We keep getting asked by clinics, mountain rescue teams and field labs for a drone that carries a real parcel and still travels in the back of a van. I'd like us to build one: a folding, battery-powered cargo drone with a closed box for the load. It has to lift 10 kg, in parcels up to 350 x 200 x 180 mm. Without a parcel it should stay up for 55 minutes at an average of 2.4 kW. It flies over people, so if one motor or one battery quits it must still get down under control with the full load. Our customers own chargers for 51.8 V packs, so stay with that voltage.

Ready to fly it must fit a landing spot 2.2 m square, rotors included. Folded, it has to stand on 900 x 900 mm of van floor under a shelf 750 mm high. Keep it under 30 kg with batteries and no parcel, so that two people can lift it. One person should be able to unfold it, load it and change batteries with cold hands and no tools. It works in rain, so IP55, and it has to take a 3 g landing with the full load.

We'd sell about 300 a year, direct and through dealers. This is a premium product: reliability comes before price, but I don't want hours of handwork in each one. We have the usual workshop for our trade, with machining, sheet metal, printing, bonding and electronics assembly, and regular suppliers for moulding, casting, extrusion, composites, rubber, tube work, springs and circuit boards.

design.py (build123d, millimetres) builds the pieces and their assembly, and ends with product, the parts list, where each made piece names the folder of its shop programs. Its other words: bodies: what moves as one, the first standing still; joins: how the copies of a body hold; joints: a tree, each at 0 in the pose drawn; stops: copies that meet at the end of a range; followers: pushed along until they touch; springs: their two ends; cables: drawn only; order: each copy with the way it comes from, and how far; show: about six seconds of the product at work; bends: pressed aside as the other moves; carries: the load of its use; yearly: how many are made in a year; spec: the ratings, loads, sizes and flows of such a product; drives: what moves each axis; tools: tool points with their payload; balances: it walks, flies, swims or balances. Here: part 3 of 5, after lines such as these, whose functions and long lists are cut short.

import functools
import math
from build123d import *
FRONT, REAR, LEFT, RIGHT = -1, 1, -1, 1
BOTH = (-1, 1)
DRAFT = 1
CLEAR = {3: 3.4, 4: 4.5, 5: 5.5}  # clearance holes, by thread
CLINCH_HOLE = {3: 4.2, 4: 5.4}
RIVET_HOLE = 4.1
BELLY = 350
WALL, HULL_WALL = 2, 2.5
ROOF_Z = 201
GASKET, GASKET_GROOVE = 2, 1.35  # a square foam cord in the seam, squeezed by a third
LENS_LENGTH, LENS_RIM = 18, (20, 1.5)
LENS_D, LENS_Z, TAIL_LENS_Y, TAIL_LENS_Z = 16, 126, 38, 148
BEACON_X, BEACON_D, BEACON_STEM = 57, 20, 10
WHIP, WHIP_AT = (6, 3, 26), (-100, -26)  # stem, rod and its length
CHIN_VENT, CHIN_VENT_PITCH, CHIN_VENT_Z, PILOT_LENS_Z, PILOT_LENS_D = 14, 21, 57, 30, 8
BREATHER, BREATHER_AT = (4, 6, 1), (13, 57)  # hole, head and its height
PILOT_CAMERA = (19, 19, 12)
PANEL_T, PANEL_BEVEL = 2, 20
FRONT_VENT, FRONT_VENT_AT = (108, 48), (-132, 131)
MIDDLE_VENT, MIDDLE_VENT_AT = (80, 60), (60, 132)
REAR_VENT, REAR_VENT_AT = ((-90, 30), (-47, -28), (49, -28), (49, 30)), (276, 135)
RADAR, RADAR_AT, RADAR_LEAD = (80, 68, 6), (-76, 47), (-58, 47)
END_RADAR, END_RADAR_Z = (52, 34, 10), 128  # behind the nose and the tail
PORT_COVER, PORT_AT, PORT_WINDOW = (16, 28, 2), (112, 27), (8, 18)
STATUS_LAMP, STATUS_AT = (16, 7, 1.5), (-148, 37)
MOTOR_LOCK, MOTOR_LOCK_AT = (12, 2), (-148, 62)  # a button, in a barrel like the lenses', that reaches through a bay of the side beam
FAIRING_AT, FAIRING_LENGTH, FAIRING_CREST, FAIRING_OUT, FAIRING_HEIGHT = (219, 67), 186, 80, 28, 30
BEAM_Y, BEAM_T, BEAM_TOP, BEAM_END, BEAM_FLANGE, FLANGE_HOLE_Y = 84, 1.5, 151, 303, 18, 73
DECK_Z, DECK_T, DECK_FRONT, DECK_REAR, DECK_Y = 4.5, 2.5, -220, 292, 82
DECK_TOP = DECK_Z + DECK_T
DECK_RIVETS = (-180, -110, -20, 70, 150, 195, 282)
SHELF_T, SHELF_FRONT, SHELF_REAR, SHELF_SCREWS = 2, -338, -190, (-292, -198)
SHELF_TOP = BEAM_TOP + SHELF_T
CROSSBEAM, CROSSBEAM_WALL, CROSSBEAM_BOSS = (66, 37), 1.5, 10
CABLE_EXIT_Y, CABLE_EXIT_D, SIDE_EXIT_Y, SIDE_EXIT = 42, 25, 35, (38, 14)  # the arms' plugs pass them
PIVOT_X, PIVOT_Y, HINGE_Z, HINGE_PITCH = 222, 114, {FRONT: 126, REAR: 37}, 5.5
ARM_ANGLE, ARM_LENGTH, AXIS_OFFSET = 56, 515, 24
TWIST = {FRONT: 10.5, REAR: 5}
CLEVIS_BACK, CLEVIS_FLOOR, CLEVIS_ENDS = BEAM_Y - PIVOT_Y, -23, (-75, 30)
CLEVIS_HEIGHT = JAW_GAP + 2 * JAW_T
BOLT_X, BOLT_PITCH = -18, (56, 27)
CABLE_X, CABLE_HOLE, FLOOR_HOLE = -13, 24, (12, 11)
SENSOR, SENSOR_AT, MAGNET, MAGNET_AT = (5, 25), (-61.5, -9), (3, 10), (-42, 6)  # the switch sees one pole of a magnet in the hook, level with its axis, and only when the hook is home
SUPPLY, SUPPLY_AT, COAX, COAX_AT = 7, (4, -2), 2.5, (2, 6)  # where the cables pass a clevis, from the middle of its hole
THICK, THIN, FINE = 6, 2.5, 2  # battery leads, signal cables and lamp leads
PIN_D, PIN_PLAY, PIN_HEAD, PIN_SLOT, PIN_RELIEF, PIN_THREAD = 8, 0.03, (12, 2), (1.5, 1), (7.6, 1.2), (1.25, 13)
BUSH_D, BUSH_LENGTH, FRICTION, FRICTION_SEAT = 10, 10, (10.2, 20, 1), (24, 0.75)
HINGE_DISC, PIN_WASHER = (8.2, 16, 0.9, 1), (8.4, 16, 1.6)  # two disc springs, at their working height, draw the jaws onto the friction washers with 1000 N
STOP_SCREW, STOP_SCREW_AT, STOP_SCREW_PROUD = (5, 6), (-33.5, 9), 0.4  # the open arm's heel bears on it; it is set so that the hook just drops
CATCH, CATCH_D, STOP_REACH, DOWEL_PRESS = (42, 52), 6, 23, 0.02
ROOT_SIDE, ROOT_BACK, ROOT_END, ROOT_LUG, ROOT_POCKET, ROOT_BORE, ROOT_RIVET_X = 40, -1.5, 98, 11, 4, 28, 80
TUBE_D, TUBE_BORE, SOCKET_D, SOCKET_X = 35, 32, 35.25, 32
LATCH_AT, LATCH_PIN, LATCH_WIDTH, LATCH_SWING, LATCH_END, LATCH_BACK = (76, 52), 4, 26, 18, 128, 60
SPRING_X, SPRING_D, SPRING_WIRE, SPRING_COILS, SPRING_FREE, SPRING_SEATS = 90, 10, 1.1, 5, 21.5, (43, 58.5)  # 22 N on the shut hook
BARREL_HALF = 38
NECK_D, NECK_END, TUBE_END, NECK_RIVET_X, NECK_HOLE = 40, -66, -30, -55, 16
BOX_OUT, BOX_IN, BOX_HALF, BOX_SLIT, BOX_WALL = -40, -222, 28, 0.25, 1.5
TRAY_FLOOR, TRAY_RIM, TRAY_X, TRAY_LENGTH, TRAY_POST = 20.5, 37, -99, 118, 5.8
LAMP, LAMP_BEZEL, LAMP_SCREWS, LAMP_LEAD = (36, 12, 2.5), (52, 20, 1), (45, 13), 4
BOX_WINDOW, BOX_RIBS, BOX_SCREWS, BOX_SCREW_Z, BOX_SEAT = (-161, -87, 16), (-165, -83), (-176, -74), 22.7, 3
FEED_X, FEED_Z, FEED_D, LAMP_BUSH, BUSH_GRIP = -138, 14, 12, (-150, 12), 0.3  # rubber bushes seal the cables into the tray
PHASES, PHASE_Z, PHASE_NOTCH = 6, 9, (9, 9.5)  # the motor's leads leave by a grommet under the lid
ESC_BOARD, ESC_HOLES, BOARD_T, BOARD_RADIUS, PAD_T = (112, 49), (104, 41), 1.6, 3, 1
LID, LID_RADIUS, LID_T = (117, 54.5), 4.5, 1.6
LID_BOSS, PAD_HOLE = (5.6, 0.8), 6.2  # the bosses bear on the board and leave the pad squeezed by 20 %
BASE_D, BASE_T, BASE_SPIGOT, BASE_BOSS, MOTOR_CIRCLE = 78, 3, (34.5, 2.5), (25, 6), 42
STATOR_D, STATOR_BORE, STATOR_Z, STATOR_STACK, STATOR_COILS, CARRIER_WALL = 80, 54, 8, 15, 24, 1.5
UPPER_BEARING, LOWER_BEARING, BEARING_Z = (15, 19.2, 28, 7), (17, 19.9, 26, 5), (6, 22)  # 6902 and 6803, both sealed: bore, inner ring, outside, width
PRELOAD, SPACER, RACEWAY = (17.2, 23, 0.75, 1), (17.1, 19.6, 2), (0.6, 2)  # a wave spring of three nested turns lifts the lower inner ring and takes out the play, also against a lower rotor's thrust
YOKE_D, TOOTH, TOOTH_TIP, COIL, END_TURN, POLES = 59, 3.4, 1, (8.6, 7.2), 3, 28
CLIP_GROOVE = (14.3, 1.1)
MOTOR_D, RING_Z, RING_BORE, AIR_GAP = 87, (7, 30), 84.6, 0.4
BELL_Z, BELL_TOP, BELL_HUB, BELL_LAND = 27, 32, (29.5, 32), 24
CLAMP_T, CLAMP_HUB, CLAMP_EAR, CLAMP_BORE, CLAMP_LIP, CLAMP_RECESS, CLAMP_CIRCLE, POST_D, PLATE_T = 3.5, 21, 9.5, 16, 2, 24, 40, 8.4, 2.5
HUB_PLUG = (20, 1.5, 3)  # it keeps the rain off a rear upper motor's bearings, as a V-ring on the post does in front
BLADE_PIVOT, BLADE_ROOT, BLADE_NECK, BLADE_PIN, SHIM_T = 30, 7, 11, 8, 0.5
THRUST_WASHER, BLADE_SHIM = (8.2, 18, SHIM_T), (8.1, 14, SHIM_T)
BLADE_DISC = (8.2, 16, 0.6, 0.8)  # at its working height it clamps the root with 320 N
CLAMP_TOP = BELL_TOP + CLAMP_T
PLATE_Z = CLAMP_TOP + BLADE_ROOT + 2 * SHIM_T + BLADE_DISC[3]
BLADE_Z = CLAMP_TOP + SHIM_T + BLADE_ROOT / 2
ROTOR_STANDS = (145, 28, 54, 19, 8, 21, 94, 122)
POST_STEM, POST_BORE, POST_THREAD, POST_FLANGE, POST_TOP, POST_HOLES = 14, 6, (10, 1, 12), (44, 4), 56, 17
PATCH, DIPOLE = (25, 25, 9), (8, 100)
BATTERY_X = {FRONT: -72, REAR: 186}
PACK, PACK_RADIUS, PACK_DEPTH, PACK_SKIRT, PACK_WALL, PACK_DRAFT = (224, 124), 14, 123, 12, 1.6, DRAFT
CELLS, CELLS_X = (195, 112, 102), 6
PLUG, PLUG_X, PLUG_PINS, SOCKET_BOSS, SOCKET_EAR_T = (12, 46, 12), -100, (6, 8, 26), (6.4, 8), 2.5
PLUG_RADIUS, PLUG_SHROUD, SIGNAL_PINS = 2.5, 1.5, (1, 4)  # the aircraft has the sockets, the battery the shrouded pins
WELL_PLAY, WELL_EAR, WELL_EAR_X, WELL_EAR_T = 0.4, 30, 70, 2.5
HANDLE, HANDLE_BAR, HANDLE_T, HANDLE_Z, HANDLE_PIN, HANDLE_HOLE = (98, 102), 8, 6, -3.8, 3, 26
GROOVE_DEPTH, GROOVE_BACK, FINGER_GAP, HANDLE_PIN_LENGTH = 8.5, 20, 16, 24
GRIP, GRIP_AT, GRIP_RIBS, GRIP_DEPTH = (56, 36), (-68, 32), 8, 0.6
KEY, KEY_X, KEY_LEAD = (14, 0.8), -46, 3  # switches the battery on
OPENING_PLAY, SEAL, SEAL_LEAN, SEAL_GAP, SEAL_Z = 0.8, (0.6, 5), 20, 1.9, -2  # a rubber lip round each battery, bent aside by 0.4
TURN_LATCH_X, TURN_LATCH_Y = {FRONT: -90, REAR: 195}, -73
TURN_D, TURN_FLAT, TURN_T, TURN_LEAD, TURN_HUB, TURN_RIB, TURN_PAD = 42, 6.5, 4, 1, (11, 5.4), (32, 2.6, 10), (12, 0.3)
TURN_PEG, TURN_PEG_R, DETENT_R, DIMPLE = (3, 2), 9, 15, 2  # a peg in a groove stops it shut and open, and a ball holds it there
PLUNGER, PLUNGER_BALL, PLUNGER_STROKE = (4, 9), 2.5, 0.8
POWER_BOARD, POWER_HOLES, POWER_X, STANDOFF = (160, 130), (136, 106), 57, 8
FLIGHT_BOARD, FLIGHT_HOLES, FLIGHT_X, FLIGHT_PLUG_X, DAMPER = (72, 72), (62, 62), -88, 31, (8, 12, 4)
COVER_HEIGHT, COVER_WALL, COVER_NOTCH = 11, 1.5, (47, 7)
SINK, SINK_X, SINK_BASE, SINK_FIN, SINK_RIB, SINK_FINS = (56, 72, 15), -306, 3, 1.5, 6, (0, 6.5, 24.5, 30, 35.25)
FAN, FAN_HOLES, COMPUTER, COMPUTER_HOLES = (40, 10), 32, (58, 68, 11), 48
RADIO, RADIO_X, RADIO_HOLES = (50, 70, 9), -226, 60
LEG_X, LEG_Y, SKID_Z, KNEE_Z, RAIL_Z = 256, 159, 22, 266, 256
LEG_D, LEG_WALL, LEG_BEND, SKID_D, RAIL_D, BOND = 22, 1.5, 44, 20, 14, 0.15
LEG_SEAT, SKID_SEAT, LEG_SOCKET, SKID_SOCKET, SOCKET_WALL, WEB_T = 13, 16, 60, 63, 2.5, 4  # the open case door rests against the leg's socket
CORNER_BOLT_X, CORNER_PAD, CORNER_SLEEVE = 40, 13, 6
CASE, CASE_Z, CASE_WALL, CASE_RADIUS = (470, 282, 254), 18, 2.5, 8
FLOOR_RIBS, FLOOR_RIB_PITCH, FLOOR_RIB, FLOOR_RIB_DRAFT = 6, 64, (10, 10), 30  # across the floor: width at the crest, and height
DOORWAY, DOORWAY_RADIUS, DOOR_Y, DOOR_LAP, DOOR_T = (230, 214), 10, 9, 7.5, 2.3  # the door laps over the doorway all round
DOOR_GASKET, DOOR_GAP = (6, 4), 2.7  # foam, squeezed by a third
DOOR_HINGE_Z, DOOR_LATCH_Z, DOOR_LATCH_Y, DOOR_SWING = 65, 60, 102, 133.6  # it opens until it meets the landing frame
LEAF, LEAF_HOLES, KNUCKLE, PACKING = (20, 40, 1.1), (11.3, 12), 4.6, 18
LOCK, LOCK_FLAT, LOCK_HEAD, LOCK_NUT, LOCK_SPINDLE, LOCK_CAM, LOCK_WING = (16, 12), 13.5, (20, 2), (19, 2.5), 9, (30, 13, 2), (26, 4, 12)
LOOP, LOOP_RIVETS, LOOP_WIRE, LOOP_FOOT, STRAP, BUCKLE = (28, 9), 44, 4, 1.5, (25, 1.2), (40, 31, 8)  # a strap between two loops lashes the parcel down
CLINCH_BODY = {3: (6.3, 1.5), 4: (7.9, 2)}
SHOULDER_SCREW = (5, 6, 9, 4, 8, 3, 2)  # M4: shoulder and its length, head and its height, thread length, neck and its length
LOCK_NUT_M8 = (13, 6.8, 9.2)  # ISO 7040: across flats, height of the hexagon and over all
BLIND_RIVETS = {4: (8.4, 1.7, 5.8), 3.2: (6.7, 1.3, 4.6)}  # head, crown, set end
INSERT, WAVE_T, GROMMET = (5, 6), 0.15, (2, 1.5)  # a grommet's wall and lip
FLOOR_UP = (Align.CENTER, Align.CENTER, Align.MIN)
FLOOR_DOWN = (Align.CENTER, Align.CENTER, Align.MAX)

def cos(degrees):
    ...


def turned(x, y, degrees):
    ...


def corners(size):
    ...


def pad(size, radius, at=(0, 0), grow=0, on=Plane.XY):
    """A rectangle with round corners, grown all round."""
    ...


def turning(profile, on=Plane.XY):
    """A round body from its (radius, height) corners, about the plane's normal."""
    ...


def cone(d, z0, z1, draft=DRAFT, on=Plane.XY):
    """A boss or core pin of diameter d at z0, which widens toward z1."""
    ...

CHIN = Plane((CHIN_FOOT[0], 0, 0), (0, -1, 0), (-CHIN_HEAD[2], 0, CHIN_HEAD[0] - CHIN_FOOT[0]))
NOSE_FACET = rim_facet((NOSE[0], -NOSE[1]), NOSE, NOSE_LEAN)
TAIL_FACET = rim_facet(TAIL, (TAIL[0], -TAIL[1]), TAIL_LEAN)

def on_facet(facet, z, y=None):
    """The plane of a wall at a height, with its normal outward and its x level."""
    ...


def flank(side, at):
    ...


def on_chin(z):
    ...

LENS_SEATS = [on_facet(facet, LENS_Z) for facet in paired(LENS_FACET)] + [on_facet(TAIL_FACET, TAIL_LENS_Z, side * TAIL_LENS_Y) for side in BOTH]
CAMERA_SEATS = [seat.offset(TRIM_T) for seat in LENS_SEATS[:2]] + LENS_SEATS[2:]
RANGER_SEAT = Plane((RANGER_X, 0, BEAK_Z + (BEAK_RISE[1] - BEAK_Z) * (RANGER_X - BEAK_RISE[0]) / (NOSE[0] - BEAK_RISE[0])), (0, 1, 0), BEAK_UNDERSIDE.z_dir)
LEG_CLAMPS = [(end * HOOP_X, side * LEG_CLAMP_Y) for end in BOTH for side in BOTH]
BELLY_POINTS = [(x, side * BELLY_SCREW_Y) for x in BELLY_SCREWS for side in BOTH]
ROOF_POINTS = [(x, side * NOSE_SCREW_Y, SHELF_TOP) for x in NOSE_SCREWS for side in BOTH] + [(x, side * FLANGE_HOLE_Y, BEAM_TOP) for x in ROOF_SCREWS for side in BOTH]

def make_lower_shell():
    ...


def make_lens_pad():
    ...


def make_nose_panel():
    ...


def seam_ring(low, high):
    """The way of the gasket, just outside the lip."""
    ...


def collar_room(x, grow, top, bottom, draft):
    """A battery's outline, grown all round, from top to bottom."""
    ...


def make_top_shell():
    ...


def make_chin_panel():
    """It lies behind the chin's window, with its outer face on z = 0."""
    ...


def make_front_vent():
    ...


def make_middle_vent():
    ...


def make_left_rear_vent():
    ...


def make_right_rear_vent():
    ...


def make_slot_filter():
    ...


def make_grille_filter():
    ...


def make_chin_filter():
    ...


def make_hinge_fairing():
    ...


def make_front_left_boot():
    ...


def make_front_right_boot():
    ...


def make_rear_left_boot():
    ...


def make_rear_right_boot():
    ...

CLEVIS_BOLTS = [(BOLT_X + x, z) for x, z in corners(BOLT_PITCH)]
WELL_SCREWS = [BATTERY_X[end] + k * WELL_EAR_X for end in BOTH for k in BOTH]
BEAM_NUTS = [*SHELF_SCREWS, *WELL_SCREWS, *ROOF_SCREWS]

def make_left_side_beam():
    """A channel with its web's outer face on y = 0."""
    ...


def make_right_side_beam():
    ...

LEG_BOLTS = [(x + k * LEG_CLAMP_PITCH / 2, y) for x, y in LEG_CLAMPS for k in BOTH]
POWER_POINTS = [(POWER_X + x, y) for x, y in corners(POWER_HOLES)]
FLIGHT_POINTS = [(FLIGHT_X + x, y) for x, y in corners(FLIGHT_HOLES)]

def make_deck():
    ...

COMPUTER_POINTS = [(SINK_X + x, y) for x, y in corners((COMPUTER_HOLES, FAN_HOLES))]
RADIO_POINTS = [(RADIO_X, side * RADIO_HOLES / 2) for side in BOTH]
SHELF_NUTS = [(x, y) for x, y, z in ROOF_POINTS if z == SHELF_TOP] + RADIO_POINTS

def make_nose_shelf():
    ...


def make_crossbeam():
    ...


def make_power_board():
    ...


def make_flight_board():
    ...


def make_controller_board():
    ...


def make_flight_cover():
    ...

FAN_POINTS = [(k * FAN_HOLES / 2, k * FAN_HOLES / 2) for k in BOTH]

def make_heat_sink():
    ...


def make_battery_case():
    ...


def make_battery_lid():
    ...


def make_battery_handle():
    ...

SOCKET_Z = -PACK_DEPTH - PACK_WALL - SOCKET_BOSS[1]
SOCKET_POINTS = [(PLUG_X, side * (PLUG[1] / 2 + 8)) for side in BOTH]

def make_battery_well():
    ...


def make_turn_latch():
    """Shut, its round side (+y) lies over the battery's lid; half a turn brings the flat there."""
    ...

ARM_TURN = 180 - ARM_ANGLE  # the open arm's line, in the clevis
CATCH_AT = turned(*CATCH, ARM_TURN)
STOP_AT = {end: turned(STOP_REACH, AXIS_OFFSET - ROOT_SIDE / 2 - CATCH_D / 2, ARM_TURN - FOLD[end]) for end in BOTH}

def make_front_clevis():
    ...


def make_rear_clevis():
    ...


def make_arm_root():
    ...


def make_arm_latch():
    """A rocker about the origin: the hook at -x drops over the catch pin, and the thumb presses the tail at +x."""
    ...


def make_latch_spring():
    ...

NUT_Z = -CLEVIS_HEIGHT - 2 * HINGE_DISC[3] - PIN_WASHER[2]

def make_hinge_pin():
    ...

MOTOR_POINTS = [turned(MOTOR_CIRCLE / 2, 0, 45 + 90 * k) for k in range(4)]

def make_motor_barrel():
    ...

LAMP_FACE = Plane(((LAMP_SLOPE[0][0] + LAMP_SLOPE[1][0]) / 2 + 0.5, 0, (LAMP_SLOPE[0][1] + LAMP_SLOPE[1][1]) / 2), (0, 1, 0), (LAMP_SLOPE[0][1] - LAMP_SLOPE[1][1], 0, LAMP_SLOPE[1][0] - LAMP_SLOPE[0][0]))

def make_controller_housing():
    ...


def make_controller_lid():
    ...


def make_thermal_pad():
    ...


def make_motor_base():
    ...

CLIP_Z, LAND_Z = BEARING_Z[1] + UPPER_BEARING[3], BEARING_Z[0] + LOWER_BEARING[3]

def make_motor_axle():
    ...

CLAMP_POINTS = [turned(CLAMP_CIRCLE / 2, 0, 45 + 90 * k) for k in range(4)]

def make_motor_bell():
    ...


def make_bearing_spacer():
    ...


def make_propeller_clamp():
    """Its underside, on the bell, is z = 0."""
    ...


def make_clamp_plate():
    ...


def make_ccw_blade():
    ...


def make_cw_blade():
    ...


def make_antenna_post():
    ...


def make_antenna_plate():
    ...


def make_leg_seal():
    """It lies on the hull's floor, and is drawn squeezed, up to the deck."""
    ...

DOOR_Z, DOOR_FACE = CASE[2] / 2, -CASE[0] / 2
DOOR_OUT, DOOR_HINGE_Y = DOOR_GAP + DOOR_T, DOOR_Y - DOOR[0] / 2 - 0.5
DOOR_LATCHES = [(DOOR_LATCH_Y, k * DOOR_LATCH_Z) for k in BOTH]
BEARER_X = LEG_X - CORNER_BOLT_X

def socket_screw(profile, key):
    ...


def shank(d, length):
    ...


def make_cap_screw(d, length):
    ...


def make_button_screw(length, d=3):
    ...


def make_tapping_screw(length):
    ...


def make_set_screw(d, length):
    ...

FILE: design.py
def make_shoulder_screw():
    d, length, head, high, below, neck, relief = SHOULDER_SCREW
    return socket_screw((*shank(4, below)[:3], (4 / 2, -relief), (neck / 2, -relief), (neck / 2, 0), (d / 2, 0), (d / 2, length), (head / 2, length), (head / 2, length + high - 0.4), (head / 2 - 0.4, length + high), (0, length + high)), d / 2)


def make_lock_nut():
    flats, hexagon, high = LOCK_NUT_M8
    with BuildPart() as nut:
        with BuildSketch():
            RegularPolygon(flats / 2, 6, major_radius=False)
        extrude(amount=high)
        add(turning(((0, 0), (flats / 2, 0), (flats / 2 + 1.1, 0.8), (flats / 2 + 1.1, hexagon - 0.8), (flats / 2 - 0.1, hexagon), (flats / 2 - 0.4, hexagon), (flats / 2 - 0.4, high - 0.9), (flats / 2 - 1.3, high), (0, high))), mode=Mode.INTERSECT)
        Hole(PIN_D / 2)
    return nut.part


def make_disc_spring(bore, outside, thick, high):
    """At its working height; the outer edge stands on z = 0."""
    return turning(((outside / 2, 0), (outside / 2, thick), (bore / 2, high), (bore / 2, high - thick)))


def make_plug(hole, head, high, deep, grip=0.03):
    """A push-in plug; its head stands on z = 0."""
    return turning(((0, -deep), (hole / 2 - 0.4, -deep), (hole / 2 + grip, 0.8 - deep), (hole / 2 + grip, 0), (head / 2, 0), (head / 2 - 0.5, high), (0, high)))


def make_post_seal():
    """A V-ring, stretched onto the post; its lip runs on z = 0."""
    bore = POST_STEM / 2 - 0.25
    return turning(((bore, 4.5), (bore, 1.8), (bore + 2.8, -0.2), (bore + 3.1, 0.1), (bore + 1.2, 1.8), (bore + 3, 2.2), (bore + 2.6, 4.5)))


def make_plunger_body():
    (d, length), ball = PLUNGER, PLUNGER_BALL / 2
    with BuildPart() as body:
        add(turning(((0, -length), (d / 2 - 0.3, -length), (d / 2, 0.3 - length), (d / 2, -0.3), (d / 2 - 0.3, 0), (ball - 0.02, 0), (ball - 0.02, -0.15), (ball + 0.05, -0.15), (ball + 0.05, -0.6 * length), (0, -0.6 * length))))
        with Locations((0, 0, -length)):
            Box(d, 0.6, 0.7, align=FLOOR_UP, mode=Mode.SUBTRACT)
    return body.part


def make_plunger_ball():
    with BuildPart() as ball:
        with Locations((0, 0, PLUNGER_STROKE - PLUNGER_BALL / 2)):
            Sphere(PLUNGER_BALL / 2)
    return ball.part


def make_blind_rivet(d, grip):
    head, crown, end = BLIND_RIVETS[d]
    return turning(((0, -grip - d), (0.54 * d, -grip - d), (end / 2, -grip - 0.4 * d), (d / 2, -grip), (d / 2, 0), (head / 2, 0), (head / 2, crown / 3), (0.3 * d, crown), (0.3 * d, crown / 3), (0, crown / 3)))


def make_ring(bore, outside, high):
    """Washers, sleeves, tubes and the rings of bearings."""
    with BuildPart() as ring:
        Cylinder(outside / 2, high, align=FLOOR_UP)
        Hole(bore / 2)
    return ring.part


def make_lower_bearing_ring(outer):
    (bore, shoulder, outside, width), (deep, wide) = LOWER_BEARING, RACEWAY
    with BuildPart() as ring:
        add(make_ring(shoulder + 0.2, outside, width) if outer else make_ring(bore, shoulder, width))
        with Locations((0, 0, (width - wide) / 2 + 0.02 * outer)):
            add(make_ring(shoulder - 2 * deep + 0.2 * outer, outside, wide - 0.04 * outer), mode=Mode.ADD if outer else Mode.SUBTRACT)
    return ring.part


def make_clinch_nut(d):
    (body, high), hole = CLINCH_BODY[d], CLINCH_HOLE[d]
    return turning(((d / 2, -0.9), (hole / 2, -0.9), (hole / 2, 0), (body / 2, 0), (body / 2, high), (d / 2, high)))


def make_insert():
    return turning(((2, 0), (2, -INSERT[1]), (INSERT[0] / 2, -INSERT[1]), (INSERT[0] / 2, 0)))


def make_dowel(d, length):
    lead = d / 10
    return turning(((0, 0), (d / 2 - lead, 0), (d / 2, lead), (d / 2, length - lead), (d / 2 - lead, length), (0, length)))


def make_battery_seal():
    """Its lip is drawn free, into the battery's lid."""
    thick, high = SEAL
    with BuildPart() as seal:
        for draft in (-DRAFT, SEAL_LEAN):
            add(collar_room(0, SEAL_GAP, SEAL_Z, SEAL_Z - high, draft) - collar_room(0, SEAL_GAP - thick, SEAL_Z, SEAL_Z - high, draft))
    return seal.part


def make_seam_gasket():
    """Drawn at its free height, into the lower shell's rim."""
    return seam_ring(GASKET_GROOVE - GASKET, GASKET_GROOVE)


def make_wave_washer(bore, outside, thick, high):
    """Three waves, at their working height."""
    wave = (high - thick) / 2
    rims = [Edge.make_spline([(*turned(d / 2, 0, angle), wave + wave * cos(3 * angle)) for angle in range(0, 360, 10)], periodic=True) for d in (bore, outside)]
    with BuildPart() as washer:
        extrude(Face.make_surface_from_curves(*rims), amount=thick, dir=(0, 0, 1))
    return washer.part


def make_grommet(hole):
    """The wall's outer face is z = 0."""
    bore, flange, lip, wall = hole / 2 - GROMMET[0], hole / 2 + GROMMET[0], GROMMET[1], CROSSBEAM_WALL
    return turning(((bore, lip), (flange - 1, lip), (flange, 0), (hole / 2, 0), (hole / 2, -wall), (flange, -wall), (flange - 1, -wall - lip), (bore, -wall - lip)))

def make_oval_grommet():
    """The wall's outer face is z = 0."""
    (long, wide), (wall, lip) = SIDE_EXIT, GROMMET
    with BuildPart() as grommet:
        for z, high, grow in ((0, lip, wall), (-CROSSBEAM_WALL, CROSSBEAM_WALL, 0), (-CROSSBEAM_WALL - lip, lip, wall)):
            with BuildSketch(Plane.XY.offset(z)):
                SlotOverall(long + 2 * grow, wide + 2 * grow)
                SlotOverall(long - 2 * wall, wide - 2 * wall, mode=Mode.SUBTRACT)
            extrude(amount=high)
    return grommet.part


def make_phase_grommet():
    """It fills its notch in the tray's end wall. z runs through the wall, and y = 0 is the rim."""
    (wide, deep), end = PHASE_NOTCH, BOX_WALL + 0.4
    with BuildPart() as grommet:
        Box(wide + BUSH_GRIP, deep + BUSH_GRIP / 2, end, align=(Align.CENTER, Align.MAX, Align.MAX))
        with Locations((0, -BOARD_T - PHASES / 2)):
            Hole(PHASES / 2)
    return grommet.part


def make_hinge_grommet(*cables):
    """It plugs a clevis's cable hole, with a pair of bores for each kind of cable. It is slit, and is laid round them once their plugs are through."""
    with BuildPart() as grommet:
        Cylinder(CABLE_HOLE / 2 + BUSH_GRIP, CLEVIS_FLOOR - CLEVIS_BACK, align=FLOOR_UP)
        for d, (x, z) in cables:
            with Locations(*[(side * x, -z) for side in BOTH]):
                Hole(d / 2)
    return grommet.part


def make_hinge_bush():
    return turning(((PIN_D / 2, -BUSH_LENGTH), (BUSH_D / 2 - 0.4, -BUSH_LENGTH), (BUSH_D / 2, 0.8 - BUSH_LENGTH), (BUSH_D / 2, 0), (PIN_D / 2 + 0.3, 0), (PIN_D / 2, -0.3)))


def make_circlip():
    inner = CLIP_GROOVE[0] / 2
    with BuildPart() as ring:
        with BuildSketch():
            with Locations((0, 0.44)):
                Circle(inner + 1.76)
            with Locations((0, -0.6 * inner)):
                Rectangle(10.1, inner, align=(Align.CENTER, Align.MAX))
            Circle(inner + 3.6, mode=Mode.INTERSECT)
            Circle(inner, mode=Mode.SUBTRACT)
            Rectangle(3.3, 2 * inner, align=(Align.CENTER, Align.MAX), mode=Mode.SUBTRACT)
            with Locations(*[(side * 3.35, -8.4) for side in BOTH]):
                Circle(1.7 / 2, mode=Mode.SUBTRACT)
        extrude(amount=1)
    return ring.part


def stator_lamination():
    with BuildSketch(Plane.XY.offset(STATOR_Z)) as lamination:
        Circle(STATOR_D / 2)
        Circle(STATOR_BORE / 2, mode=Mode.SUBTRACT)
        with PolarLocations((YOKE_D + STATOR_D) / 4 + 1, STATOR_COILS, 180 / STATOR_COILS):
            Rectangle((STATOR_D - YOKE_D) / 2 + 2, TOOTH, mode=Mode.SUBTRACT)
    return lamination.sketch


def make_stator():
    with BuildPart() as stack:
        extrude(stator_lamination(), amount=STATOR_STACK)
    return stack.part


def make_stator_winding():
    """One coil round each tooth, linked under the stack."""
    middle = (YOKE_D + STATOR_D) / 4 - TOOTH_TIP / 2 + 0.3
    with BuildPart() as winding:
        with BuildSketch(Plane.XY.offset(STATOR_Z - END_TURN)):
            with PolarLocations(middle, STATOR_COILS):
                Rectangle(*COIL)
        extrude(amount=STATOR_STACK + 2 * END_TURN)
        with Locations((0, 0, STATOR_Z - END_TURN)):
            add(make_ring(2 * middle - 5, 2 * middle, 1.5))
        add(make_stator(), mode=Mode.SUBTRACT)
    return winding.part


def make_magnet_ring():
    inner = STATOR_D / 2 + AIR_GAP
    with BuildPart() as ring:
        with Locations((0, 0, RING_Z[0])):
            add(make_ring(RING_BORE, MOTOR_D, RING_Z[1] - RING_Z[0]))
        with Locations(*[(0, 0, z) for k in range(3) for z in (RING_Z[0] + 1 + 1.2 * k, RING_Z[1] - 1.6 - 1.2 * k)]):
            add(make_ring(MOTOR_D - 0.5, MOTOR_D, 0.6), mode=Mode.SUBTRACT)  # fine grooves along both rims
        with BuildSketch(Plane.XY.offset(STATOR_Z)):
            with PolarLocations(inner, POLES):
                Rectangle(RING_BORE / 2 - inner + 0.2, 7.4, align=(Align.MIN, Align.CENTER))
        extrude(amount=STATOR_STACK)
    return ring.part


def make_arm_tube(twist):
    """Along x to the pod's middle. The rivet holes at the two ends differ by the pod's twist."""
    with BuildPart() as tube:
        with Locations(Plane.YZ.offset(SOCKET_X - ARM_LENGTH)):
            add(make_ring(TUBE_BORE, TUBE_D, ARM_LENGTH + TUBE_END - SOCKET_X))
        with Locations((NECK_RIVET_X, 0, 0), Location((ROOT_RIVET_X - ARM_LENGTH, 0, 0), (-twist, 0, 0))):
            Hole(RIVET_HOLE / 2)
        with Locations(Plane((FEED_X, 0, 0), z_dir=(0, 1, 0))):
            Hole(FEED_D / 2)
    return tube.part


def make_skid():
    with BuildPart() as skid:
        with Locations(Plane.YZ.offset(SKID_SEAT - LEG_X)):
            add(make_ring(SKID_D - 3, SKID_D, 2 * (LEG_X - SKID_SEAT)))
        with Locations(*[Plane((end * BEARER_X, 0, 0), z_dir=(0, 1, 0)) for end in BOTH]):
            Hole(CORNER_SLEEVE / 2 + 0.05)
    return skid.part


def make_module(size, radius=2, holes=()):
    """A sealed electronic unit that stands on z = 0."""
    with BuildPart() as unit:
        extrude(pad(size, radius), amount=size[2])
        chamfer(unit.edges().group_by(Axis.Z)[-1], min(0.8, size[2] / 3))
        for x, y in holes:
            with Locations((x, y)):
                Hole(CLEAR[3] / 2)
    return unit.part


def make_arm_lamp():
    with BuildPart() as lamp:
        add(make_module(LAMP_BEZEL, 3))
        add(make_module(LAMP, 3))
        with Locations(*[(x, y, LAMP_BEZEL[2]) for x, y in corners(LAMP_SCREWS)]):
            Cone(1.8, 1.2, 0.7, align=FLOOR_UP)  # the heads of the screws that close it
    return lamp.part


def make_round_sensor(dome):
    """Its rim bears on the shell at z = 0, and it looks along z."""
    rim, high = LENS_RIM
    with BuildPart() as sensor:
        add(turning(((0, -LENS_LENGTH), (LENS_D / 2, -LENS_LENGTH), (LENS_D / 2, 0), (rim / 2, 0), (rim / 2 - 0.6, high), (LENS_D / 2 - 1, high), (LENS_D / 2 - 2, high - 1), (0, high - 1))))
        if dome:
            with Locations((0, 0, -2)):
                Sphere(dome)
    return sensor.part


def make_motor_lock():
    """A push button; its rim bears on the shell at z = 0."""
    (rim, high), (cap, proud) = LENS_RIM, MOTOR_LOCK
    return turning(((0, -LENS_LENGTH), (LENS_D / 2, -LENS_LENGTH), (LENS_D / 2, 0), (rim / 2, 0), (rim / 2 - 0.6, high), (cap / 2, high), (cap / 2, high + proud), (0, high + proud)))


def make_pilot_camera():
    with BuildPart() as camera:
        extrude(pad(PILOT_CAMERA, 2), amount=-PILOT_CAMERA[2])
        Cylinder(PILOT_LENS_D / 2, PANEL_T + 0.5, align=FLOOR_UP)
    return camera.part


def make_beacon():
    with BuildPart() as beacon:
        Cylinder(BEACON_D / 2, 2, align=FLOOR_UP)
        with Locations((0, 0, 2)):
            Sphere(BEACON_D / 2 - 3, arc_size1=0, align=FLOOR_UP)
        Cylinder(BEACON_STEM / 2, 8, align=FLOOR_DOWN)
    return beacon.part


def make_battery_key():
    return cone(KEY[0], 0, KEY[1], 0)


def make_service_port():
    with BuildPart() as port:
        add(make_module(PORT_COVER))
        extrude(pad(PORT_WINDOW, 2, grow=-0.5), amount=-7)
    return port.part


def make_dipole():
    stub = POST_BORE / 2 - 0.05
    return turning(((0, -POST_FLANGE[1]), (stub, -POST_FLANGE[1]), (stub, 0), (DIPOLE[0] / 2, 0), (DIPOLE[0] / 2, DIPOLE[1]), (0, DIPOLE[1])))


def make_whip():
    stem, rod, length = WHIP
    return turning(((0, -length), (rod / 2, -length), (rod / 2, -8), (stem / 2, -5), (stem / 2 + 2, -2), (stem / 2 + 2, 0), (stem / 2, 0), (stem / 2, DECK_Z), (0, DECK_Z)))


def make_damper():
    d, high, waist = DAMPER
    return turning(((0, -4), (1.5, -4), (1.5, 0), (d / 2, 0), (d / 2, 1.5), (waist / 2, 3.5), (waist / 2, 5), (d / 2, 7), (d / 2, high), (1.5, high), (1.5, high - 4.5), (0, high - 4.5)))


def make_fan():
    """It blows toward -z."""
    side, deep = FAN
    with BuildPart() as fan:
        with BuildSketch():
            RectangleRounded(side, side, 3.4)
            Circle(side / 2 - 1.3, mode=Mode.SUBTRACT)
            with Locations(*corners((FAN_HOLES, FAN_HOLES))):
                Circle(3.5 / 2, mode=Mode.SUBTRACT)
        extrude(amount=deep)
        Cylinder(side / 4 + 0.5, deep - 0.5, align=FLOOR_UP)
        with PolarLocations(0.36 * side, 3):
            Box(side / 4, 3, 2, align=FLOOR_UP)
        with Locations((0, 0, deep / 2 + 1)):
            with PolarLocations(0.33 * side, 7):
                Box(0.22 * side, 9, 0.8, rotation=(35, 0, 0))
    return fan.part


PIN_POINTS = [(0, side * PLUG_PINS[2] / 2) for side in BOTH]


def plug_contacts(z):
    with BuildSketch(Plane.XY.offset(z)) as contacts:
        with Locations(*PIN_POINTS):
            Circle(PLUG_PINS[0] / 2)
        with GridLocations(SIGNAL_PINS[1], SIGNAL_PINS[1], 2, 2):
            Circle(SIGNAL_PINS[0] / 2)
    return contacts.sketch


def make_battery_plug():
    """It stands in the floor of the battery's case, whose underside is z = 0."""
    with BuildPart() as plug:
        extrude(pad(PLUG, PLUG_RADIUS, grow=0.2), amount=PACK_WALL)
        extrude(pad(PLUG, PLUG_RADIUS, grow=2.2, on=Plane.XY.offset(PACK_WALL)), amount=PLUG[2] - PACK_WALL)
        extrude(pad(PLUG, PLUG_RADIUS, grow=0.4 - PLUG_SHROUD), amount=PLUG_PINS[1] + 0.5, mode=Mode.SUBTRACT)
        extrude(plug_contacts(1), amount=PLUG_PINS[1])
    return plug.part


def make_battery_socket():
    """It hangs under the well, whose floor is z = 0."""
    ears = SOCKET_Z + PACK_DEPTH
    with BuildPart() as socket:
        extrude(pad(PLUG, PLUG_RADIUS), amount=ears)
        extrude(pad((PLUG[0], PLUG[1] + 24), 4, on=Plane.XY.offset(ears)), amount=-SOCKET_EAR_T)
        extrude(pad(PLUG, PLUG_RADIUS, grow=-PLUG_SHROUD), amount=PLUG_PINS[1])
        chamfer(socket.edges().group_by(Axis.Z)[-1], 0.8)
        extrude(plug_contacts(0), amount=PLUG_PINS[1], mode=Mode.SUBTRACT)
        with Locations(*[(0, y) for x, y in SOCKET_POINTS]):
            Hole(3.2 / 2)
    return socket.part


def make_door_gasket():
    """Drawn at its free thickness, into the case; the door's inner face is z = 0."""
    wide, thick = DOOR_GASKET
    with BuildPart() as gasket:
        extrude(pad(DOORWAY, DOORWAY_RADIUS, (DOOR_Y, 0), wide + 0.5), amount=-thick)
        extrude(pad(DOORWAY, DOORWAY_RADIUS, (DOOR_Y, 0), 0.5), amount=-thick, mode=Mode.SUBTRACT)
    return gasket.part


def make_lock_barrel():
    """The door's outer face is z = 0."""
    with BuildPart() as barrel:
        Cylinder(LOCK[0] / 2, LOCK[1], align=FLOOR_DOWN)
        Box(LOCK[0], LOCK_FLAT, 2 * LOCK[1], mode=Mode.INTERSECT)
        Cone(LOCK_HEAD[0] / 2, LOCK_HEAD[0] / 2 - 1, LOCK_HEAD[1], align=FLOOR_UP)
        Hole(LOCK_SPINDLE / 2 + 0.05)
    return barrel.part


def make_lock_barrel_nut():
    with BuildPart() as nut:
        with BuildSketch():
            RegularPolygon(LOCK_NUT[0] / 2, 6, major_radius=False, rotation=30)
            Circle(LOCK[0] / 2, mode=Mode.SUBTRACT)
        extrude(amount=-LOCK_NUT[1])
    return nut.part


def make_lock_wing():
    """Wing and spindle; the cam is keyed on the square end."""
    with BuildPart() as wing:
        with Locations((0, 0, LOCK_HEAD[1])):
            Cylinder(LOCK[0] / 2, 2, align=FLOOR_UP)
            Cylinder(LOCK_SPINDLE / 2, LOCK_HEAD[1] + LOCK[1] + 0.2, align=FLOOR_DOWN)
            Box(LOCK_SPINDLE / 2 + 1, LOCK_SPINDLE / 2 + 1, LOCK_HEAD[1] + LOCK[1] + 0.2 + LOCK_CAM[2], align=FLOOR_DOWN)
        extrude(pad(LOCK_WING[1::-1], 1.5, on=Plane.XY.offset(LOCK_HEAD[1] + 2)), amount=LOCK_WING[2] - 2, taper=2)
    return wing.part


def make_lock_cam():
    """It is cranked forward to the inside of the case's wall; shut, it points along x."""
    (reach, wide, thick), root, tip = LOCK_CAM, -LOCK[1] - 0.2, -DOOR_OUT - CASE_WALL
    near = ((-wide / 2, root), (LOCK_NUT[0] / 2 + 2, root), (LOCK_NUT[0] / 2 + 7, tip), (reach, tip))
    with BuildPart() as cam:
        with BuildSketch(Plane.XZ):
            Polygon(*((x + 0.8 * (0 < k < 3), z - thick) for k, (x, z) in enumerate(near)), *near[::-1], align=None)
        extrude(amount=wide / 2, both=True)
        chamfer(cam.edges().group_by(Axis.Z)[-1].filter_by(Axis.X), 1)  # it draws the door onto its gasket
        Box(LOCK_SPINDLE / 2 + 1, LOCK_SPINDLE / 2 + 1, 4 * LOCK[1], mode=Mode.SUBTRACT)
    return cam.part


def make_strap_loop():
    """A footman loop along y."""
    wide, high = LOOP
    with BuildPart() as loop:
        with BuildLine() as path:
            FilletPolyline(*[(0, side * (wide + LOOP_WIRE) / 2, z) for side, z in ((-1, 0), (-1, high), (1, high), (1, 0))], radius=LOOP_WIRE / 2 + 0.5)
        with BuildSketch(Plane(path.wire() @ 0)):
            Circle(LOOP_WIRE / 2)
        sweep(path=path.wire())
        with BuildSketch():
            with GridLocations(0, LOOP_RIVETS - 3, 1, 2):
                RectangleRounded(10, 15, 4)
            with GridLocations(0, LOOP_RIVETS, 1, 2):
                Circle(RIVET_HOLE / 2, mode=Mode.SUBTRACT)
        extrude(amount=LOOP_FOOT)
    return loop.part


def make_strap():
    """Drawn with no parcel under it; its ends are tied round the loops' bars, which lie on z = 0."""
    (wide, thick), bar = STRAP, LOOP_WIRE / 2
    with BuildPart() as strap:
        with BuildSketch(Plane.XZ):
            with Locations((0, bar)):
                Rectangle(2 * BEARER_X, thick, align=(Align.CENTER, Align.MIN))
            with GridLocations(2 * BEARER_X, 0, 2, 1):
                Circle(bar + thick)
                Circle(bar, mode=Mode.SUBTRACT)
        extrude(amount=wide / 2, both=True)
        with Locations((2 * FLOOR_RIB_PITCH - BEARER_X, 0, bar)):
            add(make_module(BUCKLE, 3))
    return strap.part


def make_hinge_leaf(side):
    """The leaf at -x has the outer knuckles and the pin."""
    wide, long, thick = LEAF
    axis, pin = Plane((0, 0, KNUCKLE / 2), z_dir=(0, 1, 0)), KNUCKLE / 2 - thick
    with BuildPart() as leaf:
        with Locations((side * (wide + KNUCKLE / 2 + 0.2) / 2, 0, 0)):
            Box(wide - KNUCKLE / 2 - 0.2, long, thick, align=FLOOR_UP)
        for y in (-long / 3, long / 3) if side < 0 else (0,):
            with Locations((side * (KNUCKLE / 4 + 0.1), y, 0)):
                Box(KNUCKLE / 2 + 0.2, long / 3 - 0.15 * (side > 0), thick, align=FLOOR_UP)
            with Locations(axis.offset(y)):
                Cylinder(KNUCKLE / 2, long / 3 - 0.15 * (side > 0))
        with Locations(axis):
            Cylinder(pin + 0.03 * (side > 0), long, mode=Mode.SUBTRACT if side > 0 else Mode.ADD)
        with Locations(*[(side * LEAF_HOLES[0], k * LEAF_HOLES[1]) for k in BOTH]):
            Hole(3.3 / 2)
    return leaf.part


# ---------------------------------------------------------------- Where the pieces stand

HERE, OVER, ROUND = Location(), Rot(180, 0, 0), Rot(0, 0, 180)
BODY = Pos(0, 0, BELLY)
ARMS = [(end, side) for end in (FRONT, REAR) for side in (LEFT, RIGHT)]
FLIPS = (OVER, HERE, ROUND, Rot(0, 180, 0))  # one clevis and one root serve both sides
UPS = (-1, 1, 1, -1)  # whether the flip leaves z upward


def nest(*levels):
    """Every way through the levels, each a place or a list of places."""
    places = [HERE]
    for level in levels:
        places = [a * (b.location if isinstance(b, Plane) else b) for a in places for b in (level if isinstance(level, list) else [level])]
    return places


def spots(points, z=0):
    return [Pos(x, y, z) for x, y in points]


def placed(piece, places):
    return [place * piece for place in places]


PINS = [BODY * Pos(end * PIVOT_X, side * PIVOT_Y, HINGE_Z[end]) * Rot(0, -HINGE_PITCH, 0) for end, side in ARMS]
HINGES = [pin * flip for pin, flip in zip(PINS, FLIPS)]
PIN_HEADS = nest(PINS, Pos(0, 0, CLEVIS_HEIGHT / 2))
ROOTS = nest(HINGES, Rot(0, 0, ARM_TURN))
ROOT_SEATS = nest(ROOTS, [HERE, OVER], Pos(0, 0, ROOT_SIDE / 2 - FRICTION_SEAT[1]))
TUBES = [root * Pos(ARM_LENGTH, AXIS_OFFSET, 0) * Rot(90 - up * (90 - TWIST[end]), 0, 0) for root, up, (end, side) in zip(ROOTS, UPS, ARMS)]
BOXES = nest(TUBES, [Rot(90, 0, 0), Rot(-90, 0, 0)])
LIDS = nest(BOXES, Pos(TRAY_X, 0, TRAY_RIM))
MOTORS = nest(TUBES, [HERE, OVER], Pos(0, 0, BARREL_HALF))  # upper, then lower
LEVELS = (1, -1) * 4
SENSES = [-end * side * level for end, side in ARMS for level in (1, -1)]  # 1: anticlockwise from above
ROTORS = [motor * Rot(0, 0, level * stand) for motor, level, stand in zip(MOTORS, LEVELS, ROTOR_STANDS)]
PIVOTS = nest(ROTORS, [HERE, ROUND], Pos(BLADE_PIVOT, 0, 0))
BLADES = {sense: [PIVOTS[k] * Pos(0, 0, BLADE_Z) * (HERE if LEVELS[k // 2] > 0 else OVER) for k in range(16) if SENSES[k // 2] == sense] for sense in BOTH}
CAPS, STALKS = (nest(MOTORS[k:4:2], Pos(0, 0, POST_TOP)) for k in range(2))
CROSSBEAMS = [BODY * Pos(end * PIVOT_X, 0, HINGE_Z[end]) * Rot(0, -HINGE_PITCH, 0) * turn * Pos(BOLT_X, 0, 0) for end, turn in ((FRONT, HERE), (REAR, ROUND))]
OUTWARD = Rot(-90, 0, 0)  # z along y
HINGE_GROMMETS = [hinge * Pos(CABLE_X, CLEVIS_BACK, 0) * OUTWARD * (HERE if up > 0 else ROUND) for hinge, up in zip(HINGES, UPS)]

BATTERIES = [BODY * Pos(BATTERY_X[FRONT], 0, ROOF_Z) * ROUND, BODY * Pos(BATTERY_X[REAR], 0, ROOF_Z)]
PLUGS = nest(BATTERIES, Pos(PLUG_X, 0, -PACK_DEPTH))
CASE_AT = Pos(0, 0, CASE_Z)
DOOR_AT = CASE_AT * Plane((DOOR_FACE - DOOR_GAP, 0, DOOR_Z), (0, 1, 0), (-1, 0, 0)).location
DOOR_HINGES = nest(DOOR_AT, spots([(DOOR_HINGE_Y, k * DOOR_HINGE_Z) for k in BOTH], DOOR_T))
LOCKS = nest(DOOR_AT, spots(DOOR_LATCHES, DOOR_T))
TURN_LATCHES = nest(BODY, spots([(x, TURN_LATCH_Y) for x in TURN_LATCH_X.values()], ROOF_Z + TURN_PAD[1]))
PLUNGERS = nest(TURN_LATCHES, Pos(DETENT_R, 0, -TURN_PAD[1]))
GEAR_ENDS = [ROUND, HERE]
LEGS = [Pos(end * LEG_X, side * LEG_Y, 0) * (HERE if end == FRONT else ROUND) for end, side in ARMS]
CORNER_BOLTS = [Location(Plane((end * BEARER_X, side * LEG_Y, SKID_Z), z_dir=(0, side, 0))) for end, side in ARMS]

COMPUTER_Z = BEAM_TOP - COMPUTER[2]
POWER_Z, FLIGHT_Z = DECK_Z + STANDOFF, DECK_TOP + DAMPER[1]
PILOT_SEAT = on_chin(PILOT_LENS_Z).offset(-HULL_WALL - PANEL_T)
NOSE_PANEL_SEAT = on_facet(NOSE_FACET, LENS_Z)
END_RADARS = [on_facet(facet, END_RADAR_Z).offset(-HULL_WALL) for facet in (NOSE_FACET, TAIL_FACET)]
FLANGE_POINTS = {name: [(x, side * FLANGE_HOLE_Y) for side in BOTH for x in xs] for name, xs in (("deck", DECK_RIVETS), ("shelf", SHELF_SCREWS), ("nuts", BEAM_NUTS), ("wells", WELL_SCREWS))}

if __name__ == "__main__":
    assembly = Compound(children=[
        BODY * Pos(0, 0, DECK_Z) * make_deck(),  # Deck-1
        BODY * Pos(0, -BEAM_Y, 0) * make_left_side_beam(),  # Left side beam-1
        BODY * Pos(0, BEAM_Y, 0) * make_right_side_beam(),  # Right side beam-1
        BODY * Pos(0, 0, BEAM_TOP) * make_nose_shelf(),  # Nose shelf-1
        *placed(make_crossbeam(), CROSSBEAMS),  # Crossbeam
        *placed(make_grommet(CABLE_EXIT_D), nest(CROSSBEAMS, spots([(0, side * CABLE_EXIT_Y) for side in BOTH], -CROSSBEAM[1] / 2), OVER)),  # Large grommet
        *placed(make_oval_grommet(), nest(CROSSBEAMS[1], spots([(CROSSBEAM[0] / 2, side * SIDE_EXIT_Y) for side in BOTH]), Plane.YZ)),  # Oval grommet
        *placed(make_blind_rivet(4, DECK_T + BEAM_T), nest(BODY, spots(FLANGE_POINTS["deck"], DECK_Z), OVER)),  # Deck rivet
        *placed(make_button_screw(8), nest(BODY, spots(FLANGE_POINTS["shelf"], SHELF_TOP))),  # Shelf screw
        *placed(make_clinch_nut(3), nest(BODY, spots(FLANGE_POINTS["nuts"], BEAM_TOP - BEAM_T), OVER)),  # Beam nut
        *placed(make_clinch_nut(3), nest(BODY, spots(SHELF_NUTS, BEAM_TOP), OVER)),  # Shelf nut
        *placed(make_clinch_nut(4), nest(BODY, spots(LEG_BOLTS, DECK_TOP))),  # Deck nut
        *placed(make_clinch_nut(3), nest(BODY, spots(BELLY_POINTS, DECK_TOP))),  # Belly nut
        *placed(make_clinch_nut(3), nest(BODY, spots(FLIGHT_POINTS, DECK_Z), OVER)),  # Damper nut
        *placed(make_ring(3, CLINCH_HOLE[3], STANDOFF), nest(BODY, spots(POWER_POINTS, DECK_Z))),  # Standoff
        BODY * Pos(POWER_X, 0, POWER_Z) * make_power_board(),  # Power board-1
        *placed(make_button_screw(8), nest(BODY, spots(POWER_POINTS, POWER_Z + BOARD_T))),  # Board screw
        *placed(make_damper(), nest(BODY, spots(FLIGHT_POINTS, DECK_TOP))),  # Damper
        BODY * Pos(FLIGHT_X, 0, FLIGHT_Z) * make_flight_board(),  # Flight board-1
        BODY * Pos(FLIGHT_X, 0, FLIGHT_Z + BOARD_T) * make_flight_cover(),  # Flight cover-1
        *placed(make_cap_screw(3, 16), nest(BODY, spots(FLIGHT_POINTS, FLIGHT_Z + BOARD_T + COVER_HEIGHT))),  # Cover screw
        BODY * Pos(SINK_X, 0, COMPUTER_Z) * make_module(COMPUTER, 3, corners((COMPUTER_HOLES, FAN_HOLES))),  # Vision computer-1
        BODY * Pos(SINK_X, 0, COMPUTER_Z) * make_heat_sink(),  # Heat sink-1
        *placed(make_cap_screw(3, 20), nest(BODY, spots(COMPUTER_POINTS, SHELF_TOP))),  # Computer screw
        BODY * Pos(SINK_X, 0, COMPUTER_Z - SINK[2]) * OVER * make_fan(),  # Fan-1
        *placed(make_cap_screw(3, 16), nest(BODY * Pos(SINK_X, 0, 0), spots(FAN_POINTS, COMPUTER_Z - SINK[2] - FAN[1]), OVER)),  # Fan screw
        BODY * Pos(RADIO_X, 0, SHELF_TOP) * make_module(RADIO, 3, [(0, y) for x, y in RADIO_POINTS]),  # Radio-1
        *placed(make_cap_screw(3, 16), nest(BODY, spots(RADIO_POINTS, SHELF_TOP + RADIO[2]))),  # Radio screw
        *placed(make_battery_well(), BATTERIES),  # Battery well
        *placed(make_button_screw(8), nest(BODY, spots(FLANGE_POINTS["wells"], BEAM_TOP + WELL_EAR_T))),  # Well screw
        *placed(make_battery_socket(), PLUGS),  # Battery socket
        *placed(make_tapping_screw(9.5), nest(BATTERIES, spots(SOCKET_POINTS, SOCKET_Z - SOCKET_EAR_T), OVER)),  # Socket screw

        BODY * make_lower_shell(),  # Lower shell-1
        *placed(make_leg_seal(), nest(BODY, spots(LEG_CLAMPS, HULL_WALL))),  # Leg seal
        *placed(make_button_screw(10), nest(BODY, spots(BELLY_POINTS), OVER)),  # Belly screw
        BODY * CHIN.offset(-HULL_WALL).location * make_chin_panel(),  # Chin panel-1
        BODY * PILOT_SEAT.location * make_pilot_camera(),  # Pilot camera-1
        *placed(make_front_vent(), nest(BODY, [flank(side, FRONT_VENT_AT) for side in BOTH])),  # Front vent
        *placed(make_middle_vent(), nest(BODY, [flank(side, MIDDLE_VENT_AT) for side in BOTH])),  # Middle vent
        BODY * flank(LEFT, REAR_VENT_AT).location * make_left_rear_vent(),  # Left rear vent-1
        BODY * flank(RIGHT, REAR_VENT_AT).location * make_right_rear_vent(),  # Right rear vent-1
        *placed(make_slot_filter(), nest(BODY, [flank(side, at) for side in BOTH for at in (FRONT_VENT_AT, REAR_VENT_AT)], OVER)),  # Slot filter
        *placed(make_grille_filter(), nest(BODY, [flank(side, MIDDLE_VENT_AT) for side in BOTH], OVER)),  # Grille filter
        BODY * on_chin(CHIN_VENT_Z).offset(-HULL_WALL - PANEL_T).location * OVER * make_chin_filter(),  # Chin filter-1
        BODY * make_front_left_boot(),  # Front left boot-1
        BODY * make_front_right_boot(),  # Front right boot-1
        BODY * make_rear_left_boot(),  # Rear left boot-1
        BODY * make_rear_right_boot(),  # Rear right boot-1
        *placed(make_hinge_fairing(), [BODY * flank(side, FAIRING_AT).location * Rot(0, 0, -side * HINGE_PITCH) for side in BOTH]),  # Hinge fairing
        *placed(make_module(RADAR, 3), nest(BODY, [flank(side, RADAR_AT) for side in BOTH])),  # Side radar
        *placed(make_module(END_RADAR), nest(BODY, END_RADARS, OVER)),  # End radar
        *placed(make_lens_pad(), nest(BODY, LENS_SEATS[:2])),  # Lens pad
        BODY * NOSE_PANEL_SEAT.location * make_nose_panel(),  # Nose panel-1
        *placed(make_round_sensor(5.5), nest(BODY, CAMERA_SEATS)),  # Fisheye camera
        BODY * flank(LEFT, BREATHER_AT).location * make_plug(*BREATHER, 2 * WALL),  # Breather-1
        BODY * RANGER_SEAT.location * make_round_sensor(0),  # Range finder-1
        BODY * flank(LEFT, PORT_AT).location * make_service_port(),  # Service port-1
        BODY * flank(LEFT, STATUS_AT).location * make_module(STATUS_LAMP),  # Status lamp-1
        BODY * flank(RIGHT, MOTOR_LOCK_AT).location * make_motor_lock(),  # Motor lock-1
        BODY * Pos(*WHIP_AT) * make_whip(),  # Whip antenna-1
        BODY * make_top_shell(),  # Top shell-1
        *placed(make_button_screw(8), [BODY * Pos(x, y, z + WALL) for x, y, z in ROOF_POINTS]),  # Roof screw
        BODY * Pos(BEACON_X, 0, ROOF_Z) * make_beacon(),  # Beacon-1
        BODY * make_seam_gasket(),  # Seam gasket-1
        *placed(make_battery_seal(), BATTERIES),  # Battery seal
        *placed(make_insert(), TURN_LATCHES),  # Latch insert
        *placed(make_plunger_body(), PLUNGERS),  # Detent plunger
        *placed(make_plunger_ball(), PLUNGERS),  # Detent ball
        *placed(make_turn_latch(), TURN_LATCHES),  # Turn latch
        *placed(make_wave_washer(5.2, 9, WAVE_T, SHOULDER_SCREW[1] - TURN_HUB[1]), nest(TURN_LATCHES, Pos(0, 0, TURN_HUB[1]))),  # Latch washer
        *placed(make_shoulder_screw(), TURN_LATCHES),  # Latch screw

        *placed(make_battery_case(), BATTERIES),  # Battery case
        *placed(make_module(CELLS, 4), nest(BATTERIES, Pos(CELLS_X, 0, PACK_WALL - PACK_DEPTH))),  # Cell pack
        *placed(make_battery_plug(), PLUGS),  # Battery plug
        *placed(make_battery_lid(), BATTERIES),  # Battery lid
        *placed(make_battery_handle(), nest(BATTERIES, Pos(0, 0, HANDLE_Z))),  # Battery handle
        *placed(make_dowel(HANDLE_PIN, HANDLE_PIN_LENGTH), nest(BATTERIES, [HERE, ROUND], Pos(0, PACK[1] / 2 - 0.3 - HANDLE_PIN_LENGTH, HANDLE_Z), OUTWARD)),  # Handle pin

        *placed(make_battery_key(), nest(BATTERIES, Pos(KEY_X, 0, -GRIP_DEPTH))),  # Battery key

        *placed(make_front_clevis(), HINGES[:2]),  # Front clevis
        *placed(make_rear_clevis(), HINGES[2:]),  # Rear clevis
        *placed(make_cap_screw(5, 20), nest(HINGES, [Pos(x, CLEVIS_FLOOR, z) for x, z in CLEVIS_BOLTS], OUTWARD)),  # Clevis bolt
        *placed(make_dowel(*SENSOR), nest(HINGES, Pos(SENSOR_AT[0], SENSOR_AT[1] - SENSOR[1], 0), OUTWARD)),  # Arm switch
        *placed(make_set_screw(*STOP_SCREW), nest(HINGES, Pos(STOP_SCREW_AT[0], CLEVIS_FLOOR + STOP_SCREW_PROUD, STOP_SCREW_AT[1]), OUTWARD)),  # Stop screw
        *placed(make_hinge_grommet((SUPPLY, SUPPLY_AT), (COAX, COAX_AT)), HINGE_GROMMETS[:2]),  # Front hinge grommet
        *placed(make_hinge_grommet((SUPPLY, SUPPLY_AT)), HINGE_GROMMETS[2:]),  # Rear hinge grommet
        *placed(make_dowel(CATCH_D, CLEVIS_HEIGHT), nest(HINGES, Pos(*CATCH_AT, -CLEVIS_HEIGHT / 2))),  # Catch pin
        *placed(make_dowel(CATCH_D, CLEVIS_HEIGHT), [hinge * Pos(*STOP_AT[end], -CLEVIS_HEIGHT / 2) for hinge, (end, side) in zip(HINGES, ARMS)]),  # Stop pin
        *placed(make_hinge_pin(), PIN_HEADS),  # Hinge pin
        *placed(make_disc_spring(*HINGE_DISC), nest(PIN_HEADS, Pos(0, 0, -CLEVIS_HEIGHT - HINGE_DISC[3]), [OVER, HERE], Pos(0, 0, -HINGE_DISC[3]))),  # Hinge disc spring
        *placed(make_ring(*PIN_WASHER), nest(PIN_HEADS, Pos(0, 0, NUT_Z))),  # Hinge washer
        *placed(make_lock_nut(), nest(PIN_HEADS, Pos(0, 0, NUT_Z), OVER)),  # Hinge nut
        *placed(make_arm_root(), ROOTS),  # Arm root
        *placed(make_hinge_bush(), ROOT_SEATS),  # Hinge bush
        *placed(make_ring(*FRICTION), ROOT_SEATS),  # Friction washer
        *placed(make_arm_latch(), nest(ROOTS, Pos(*LATCH_AT))),  # Arm latch
        *placed(make_dowel(*MAGNET), nest(ROOTS, Pos(*LATCH_AT), Pos(*MAGNET_AT))),  # Latch magnet
        *placed(make_dowel(LATCH_PIN, ROOT_SIDE), nest(ROOTS, Pos(*LATCH_AT, -ROOT_SIDE / 2))),  # Latch pin
        *placed(make_latch_spring(), nest(ROOTS, Pos(SPRING_X, SPRING_SEATS[0], 0), OUTWARD)),  # Latch spring
        TUBES[0] * make_arm_tube(-TWIST[FRONT]),  # Front left tube-1
        TUBES[1] * make_arm_tube(TWIST[FRONT]),  # Front right tube-1
        TUBES[2] * make_arm_tube(TWIST[REAR]),  # Rear left tube-1
        TUBES[3] * make_arm_tube(-TWIST[REAR]),  # Rear right tube-1
        *placed(make_blind_rivet(4, (ROOT_SIDE - TUBE_BORE) / 2 + 0.1), nest(ROOTS, Pos(ROOT_RIVET_X, AXIS_OFFSET, 0), [HERE, OVER], Pos(0, 0, ROOT_SIDE / 2))),  # Root rivet
        *placed(make_motor_barrel(), TUBES),  # Motor barrel
        *placed(make_blind_rivet(4, (NECK_D - TUBE_BORE) / 2 + 0.1), nest(TUBES, [HERE, OVER], Pos(NECK_RIVET_X, 0, NECK_D / 2))),  # Neck rivet
        *placed(make_ring(SUPPLY, FEED_D + 2 * BUSH_GRIP, TRAY_FLOOR + 2 * BOX_WALL - FEED_Z), nest(BOXES, Pos(FEED_X, 0, FEED_Z))),  # Feed bush
        *placed(make_ring(FINE, LAMP_LEAD + BUSH_GRIP, FINE), nest(BOXES, Pos(*LAMP_BUSH, TRAY_FLOOR))),  # Lamp bush
        *placed(make_phase_grommet(), nest(BOXES, Pos(BOX_OUT - 0.5, PHASE_Z, TRAY_RIM + BUSH_GRIP / 2), Plane.YZ)),  # Phase grommet
        *placed(make_controller_housing(), BOXES),  # Controller housing
        *placed(make_tapping_screw(13), nest(BOXES, spots([(x, BOX_SCREW_Z) for x in BOX_SCREWS], BOX_SEAT))),  # Housing screw
        *placed(make_controller_board(), nest(LIDS, OVER)),  # Controller board
        *placed(make_thermal_pad(), LIDS),  # Thermal pad
        *placed(make_controller_lid(), nest(LIDS, Pos(0, 0, LID_BOSS[1]))),  # Controller lid
        *placed(make_tapping_screw(13), nest(LIDS, spots(corners(ESC_HOLES), LID_BOSS[1] + LID_T))),  # Lid screw
        *placed(make_arm_lamp(), nest(BOXES, LAMP_FACE)),  # Arm lamp

        *placed(make_motor_base(), MOTORS),  # Motor base
        *placed(make_cap_screw(4, 10), nest(MOTORS, spots(MOTOR_POINTS, BASE_T))),  # Motor screw, thread lock
        *placed(make_motor_axle(), MOTORS),  # Motor axle
        *placed(make_stator(), MOTORS),  # Motor stator
        *placed(make_stator_winding(), MOTORS),  # Stator winding
        *placed(make_wave_washer(*PRELOAD), nest(MOTORS, Pos(0, 0, BASE_T))),  # Preload washer
        *placed(make_lower_bearing_ring(False), nest(MOTORS, Pos(0, 0, BEARING_Z[0]))),  # Lower bearing inner ring
        *placed(make_lower_bearing_ring(True), nest(ROTORS, Pos(0, 0, BEARING_Z[0]))),  # Lower bearing outer ring
        *placed(make_ring(*UPPER_BEARING[:2], UPPER_BEARING[3]), nest(MOTORS, Pos(0, 0, BEARING_Z[1]))),  # Bearing inner ring
        *placed(make_ring(UPPER_BEARING[1] + 0.2, *UPPER_BEARING[2:]), nest(ROTORS, Pos(0, 0, BEARING_Z[1]))),  # Bearing outer ring
        *placed(make_bearing_spacer(), nest(MOTORS, Pos(0, 0, BEARING_Z[0] - SPACER[2]))),  # Bearing spacer
        *placed(make_circlip(), nest(MOTORS, Pos(0, 0, CLIP_Z))),  # Axle circlip
        *placed(make_motor_bell(), ROTORS),  # Motor bell
        *placed(make_magnet_ring(), ROTORS),  # Magnet rotor
        *placed(make_propeller_clamp(), nest(ROTORS, Pos(0, 0, BELL_TOP))),  # Propeller clamp
        *placed(make_clamp_plate(), nest(ROTORS, Pos(0, 0, PLATE_Z))),  # Clamp plate
        *placed(make_button_screw(20), nest(ROTORS, spots(CLAMP_POINTS, PLATE_Z + PLATE_T))),  # Hub screw
        *placed(make_ring(*THRUST_WASHER), nest(PIVOTS, Pos(0, 0, CLAMP_TOP))),  # Thrust washer
        *placed(make_ring(*BLADE_SHIM), nest(PIVOTS, Pos(0, 0, PLATE_Z - BLADE_DISC[3] - SHIM_T))),  # Blade shim
        *placed(make_disc_spring(*BLADE_DISC), nest(PIVOTS, Pos(0, 0, PLATE_Z), OVER)),  # Blade washer
        *placed(make_button_screw(10, 4), nest(PIVOTS, Pos(0, 0, PLATE_Z + PLATE_T))),  # Blade screw
        *placed(make_ccw_blade(), BLADES[1]),  # CCW blade
        *placed(make_cw_blade(), BLADES[-1]),  # CW blade
        *placed(make_plug(CLAMP_BORE, *HUB_PLUG, BUSH_GRIP), nest(ROTORS[4::2], Pos(0, 0, CLAMP_TOP))),  # Hub plug
        *placed(make_antenna_post(), MOTORS[:4]),  # Antenna post
        *placed(make_post_seal(), nest(MOTORS[:4:2], Pos(0, 0, CLAMP_TOP))),  # Post seal
        *placed(make_antenna_plate(), CAPS),  # Antenna plate
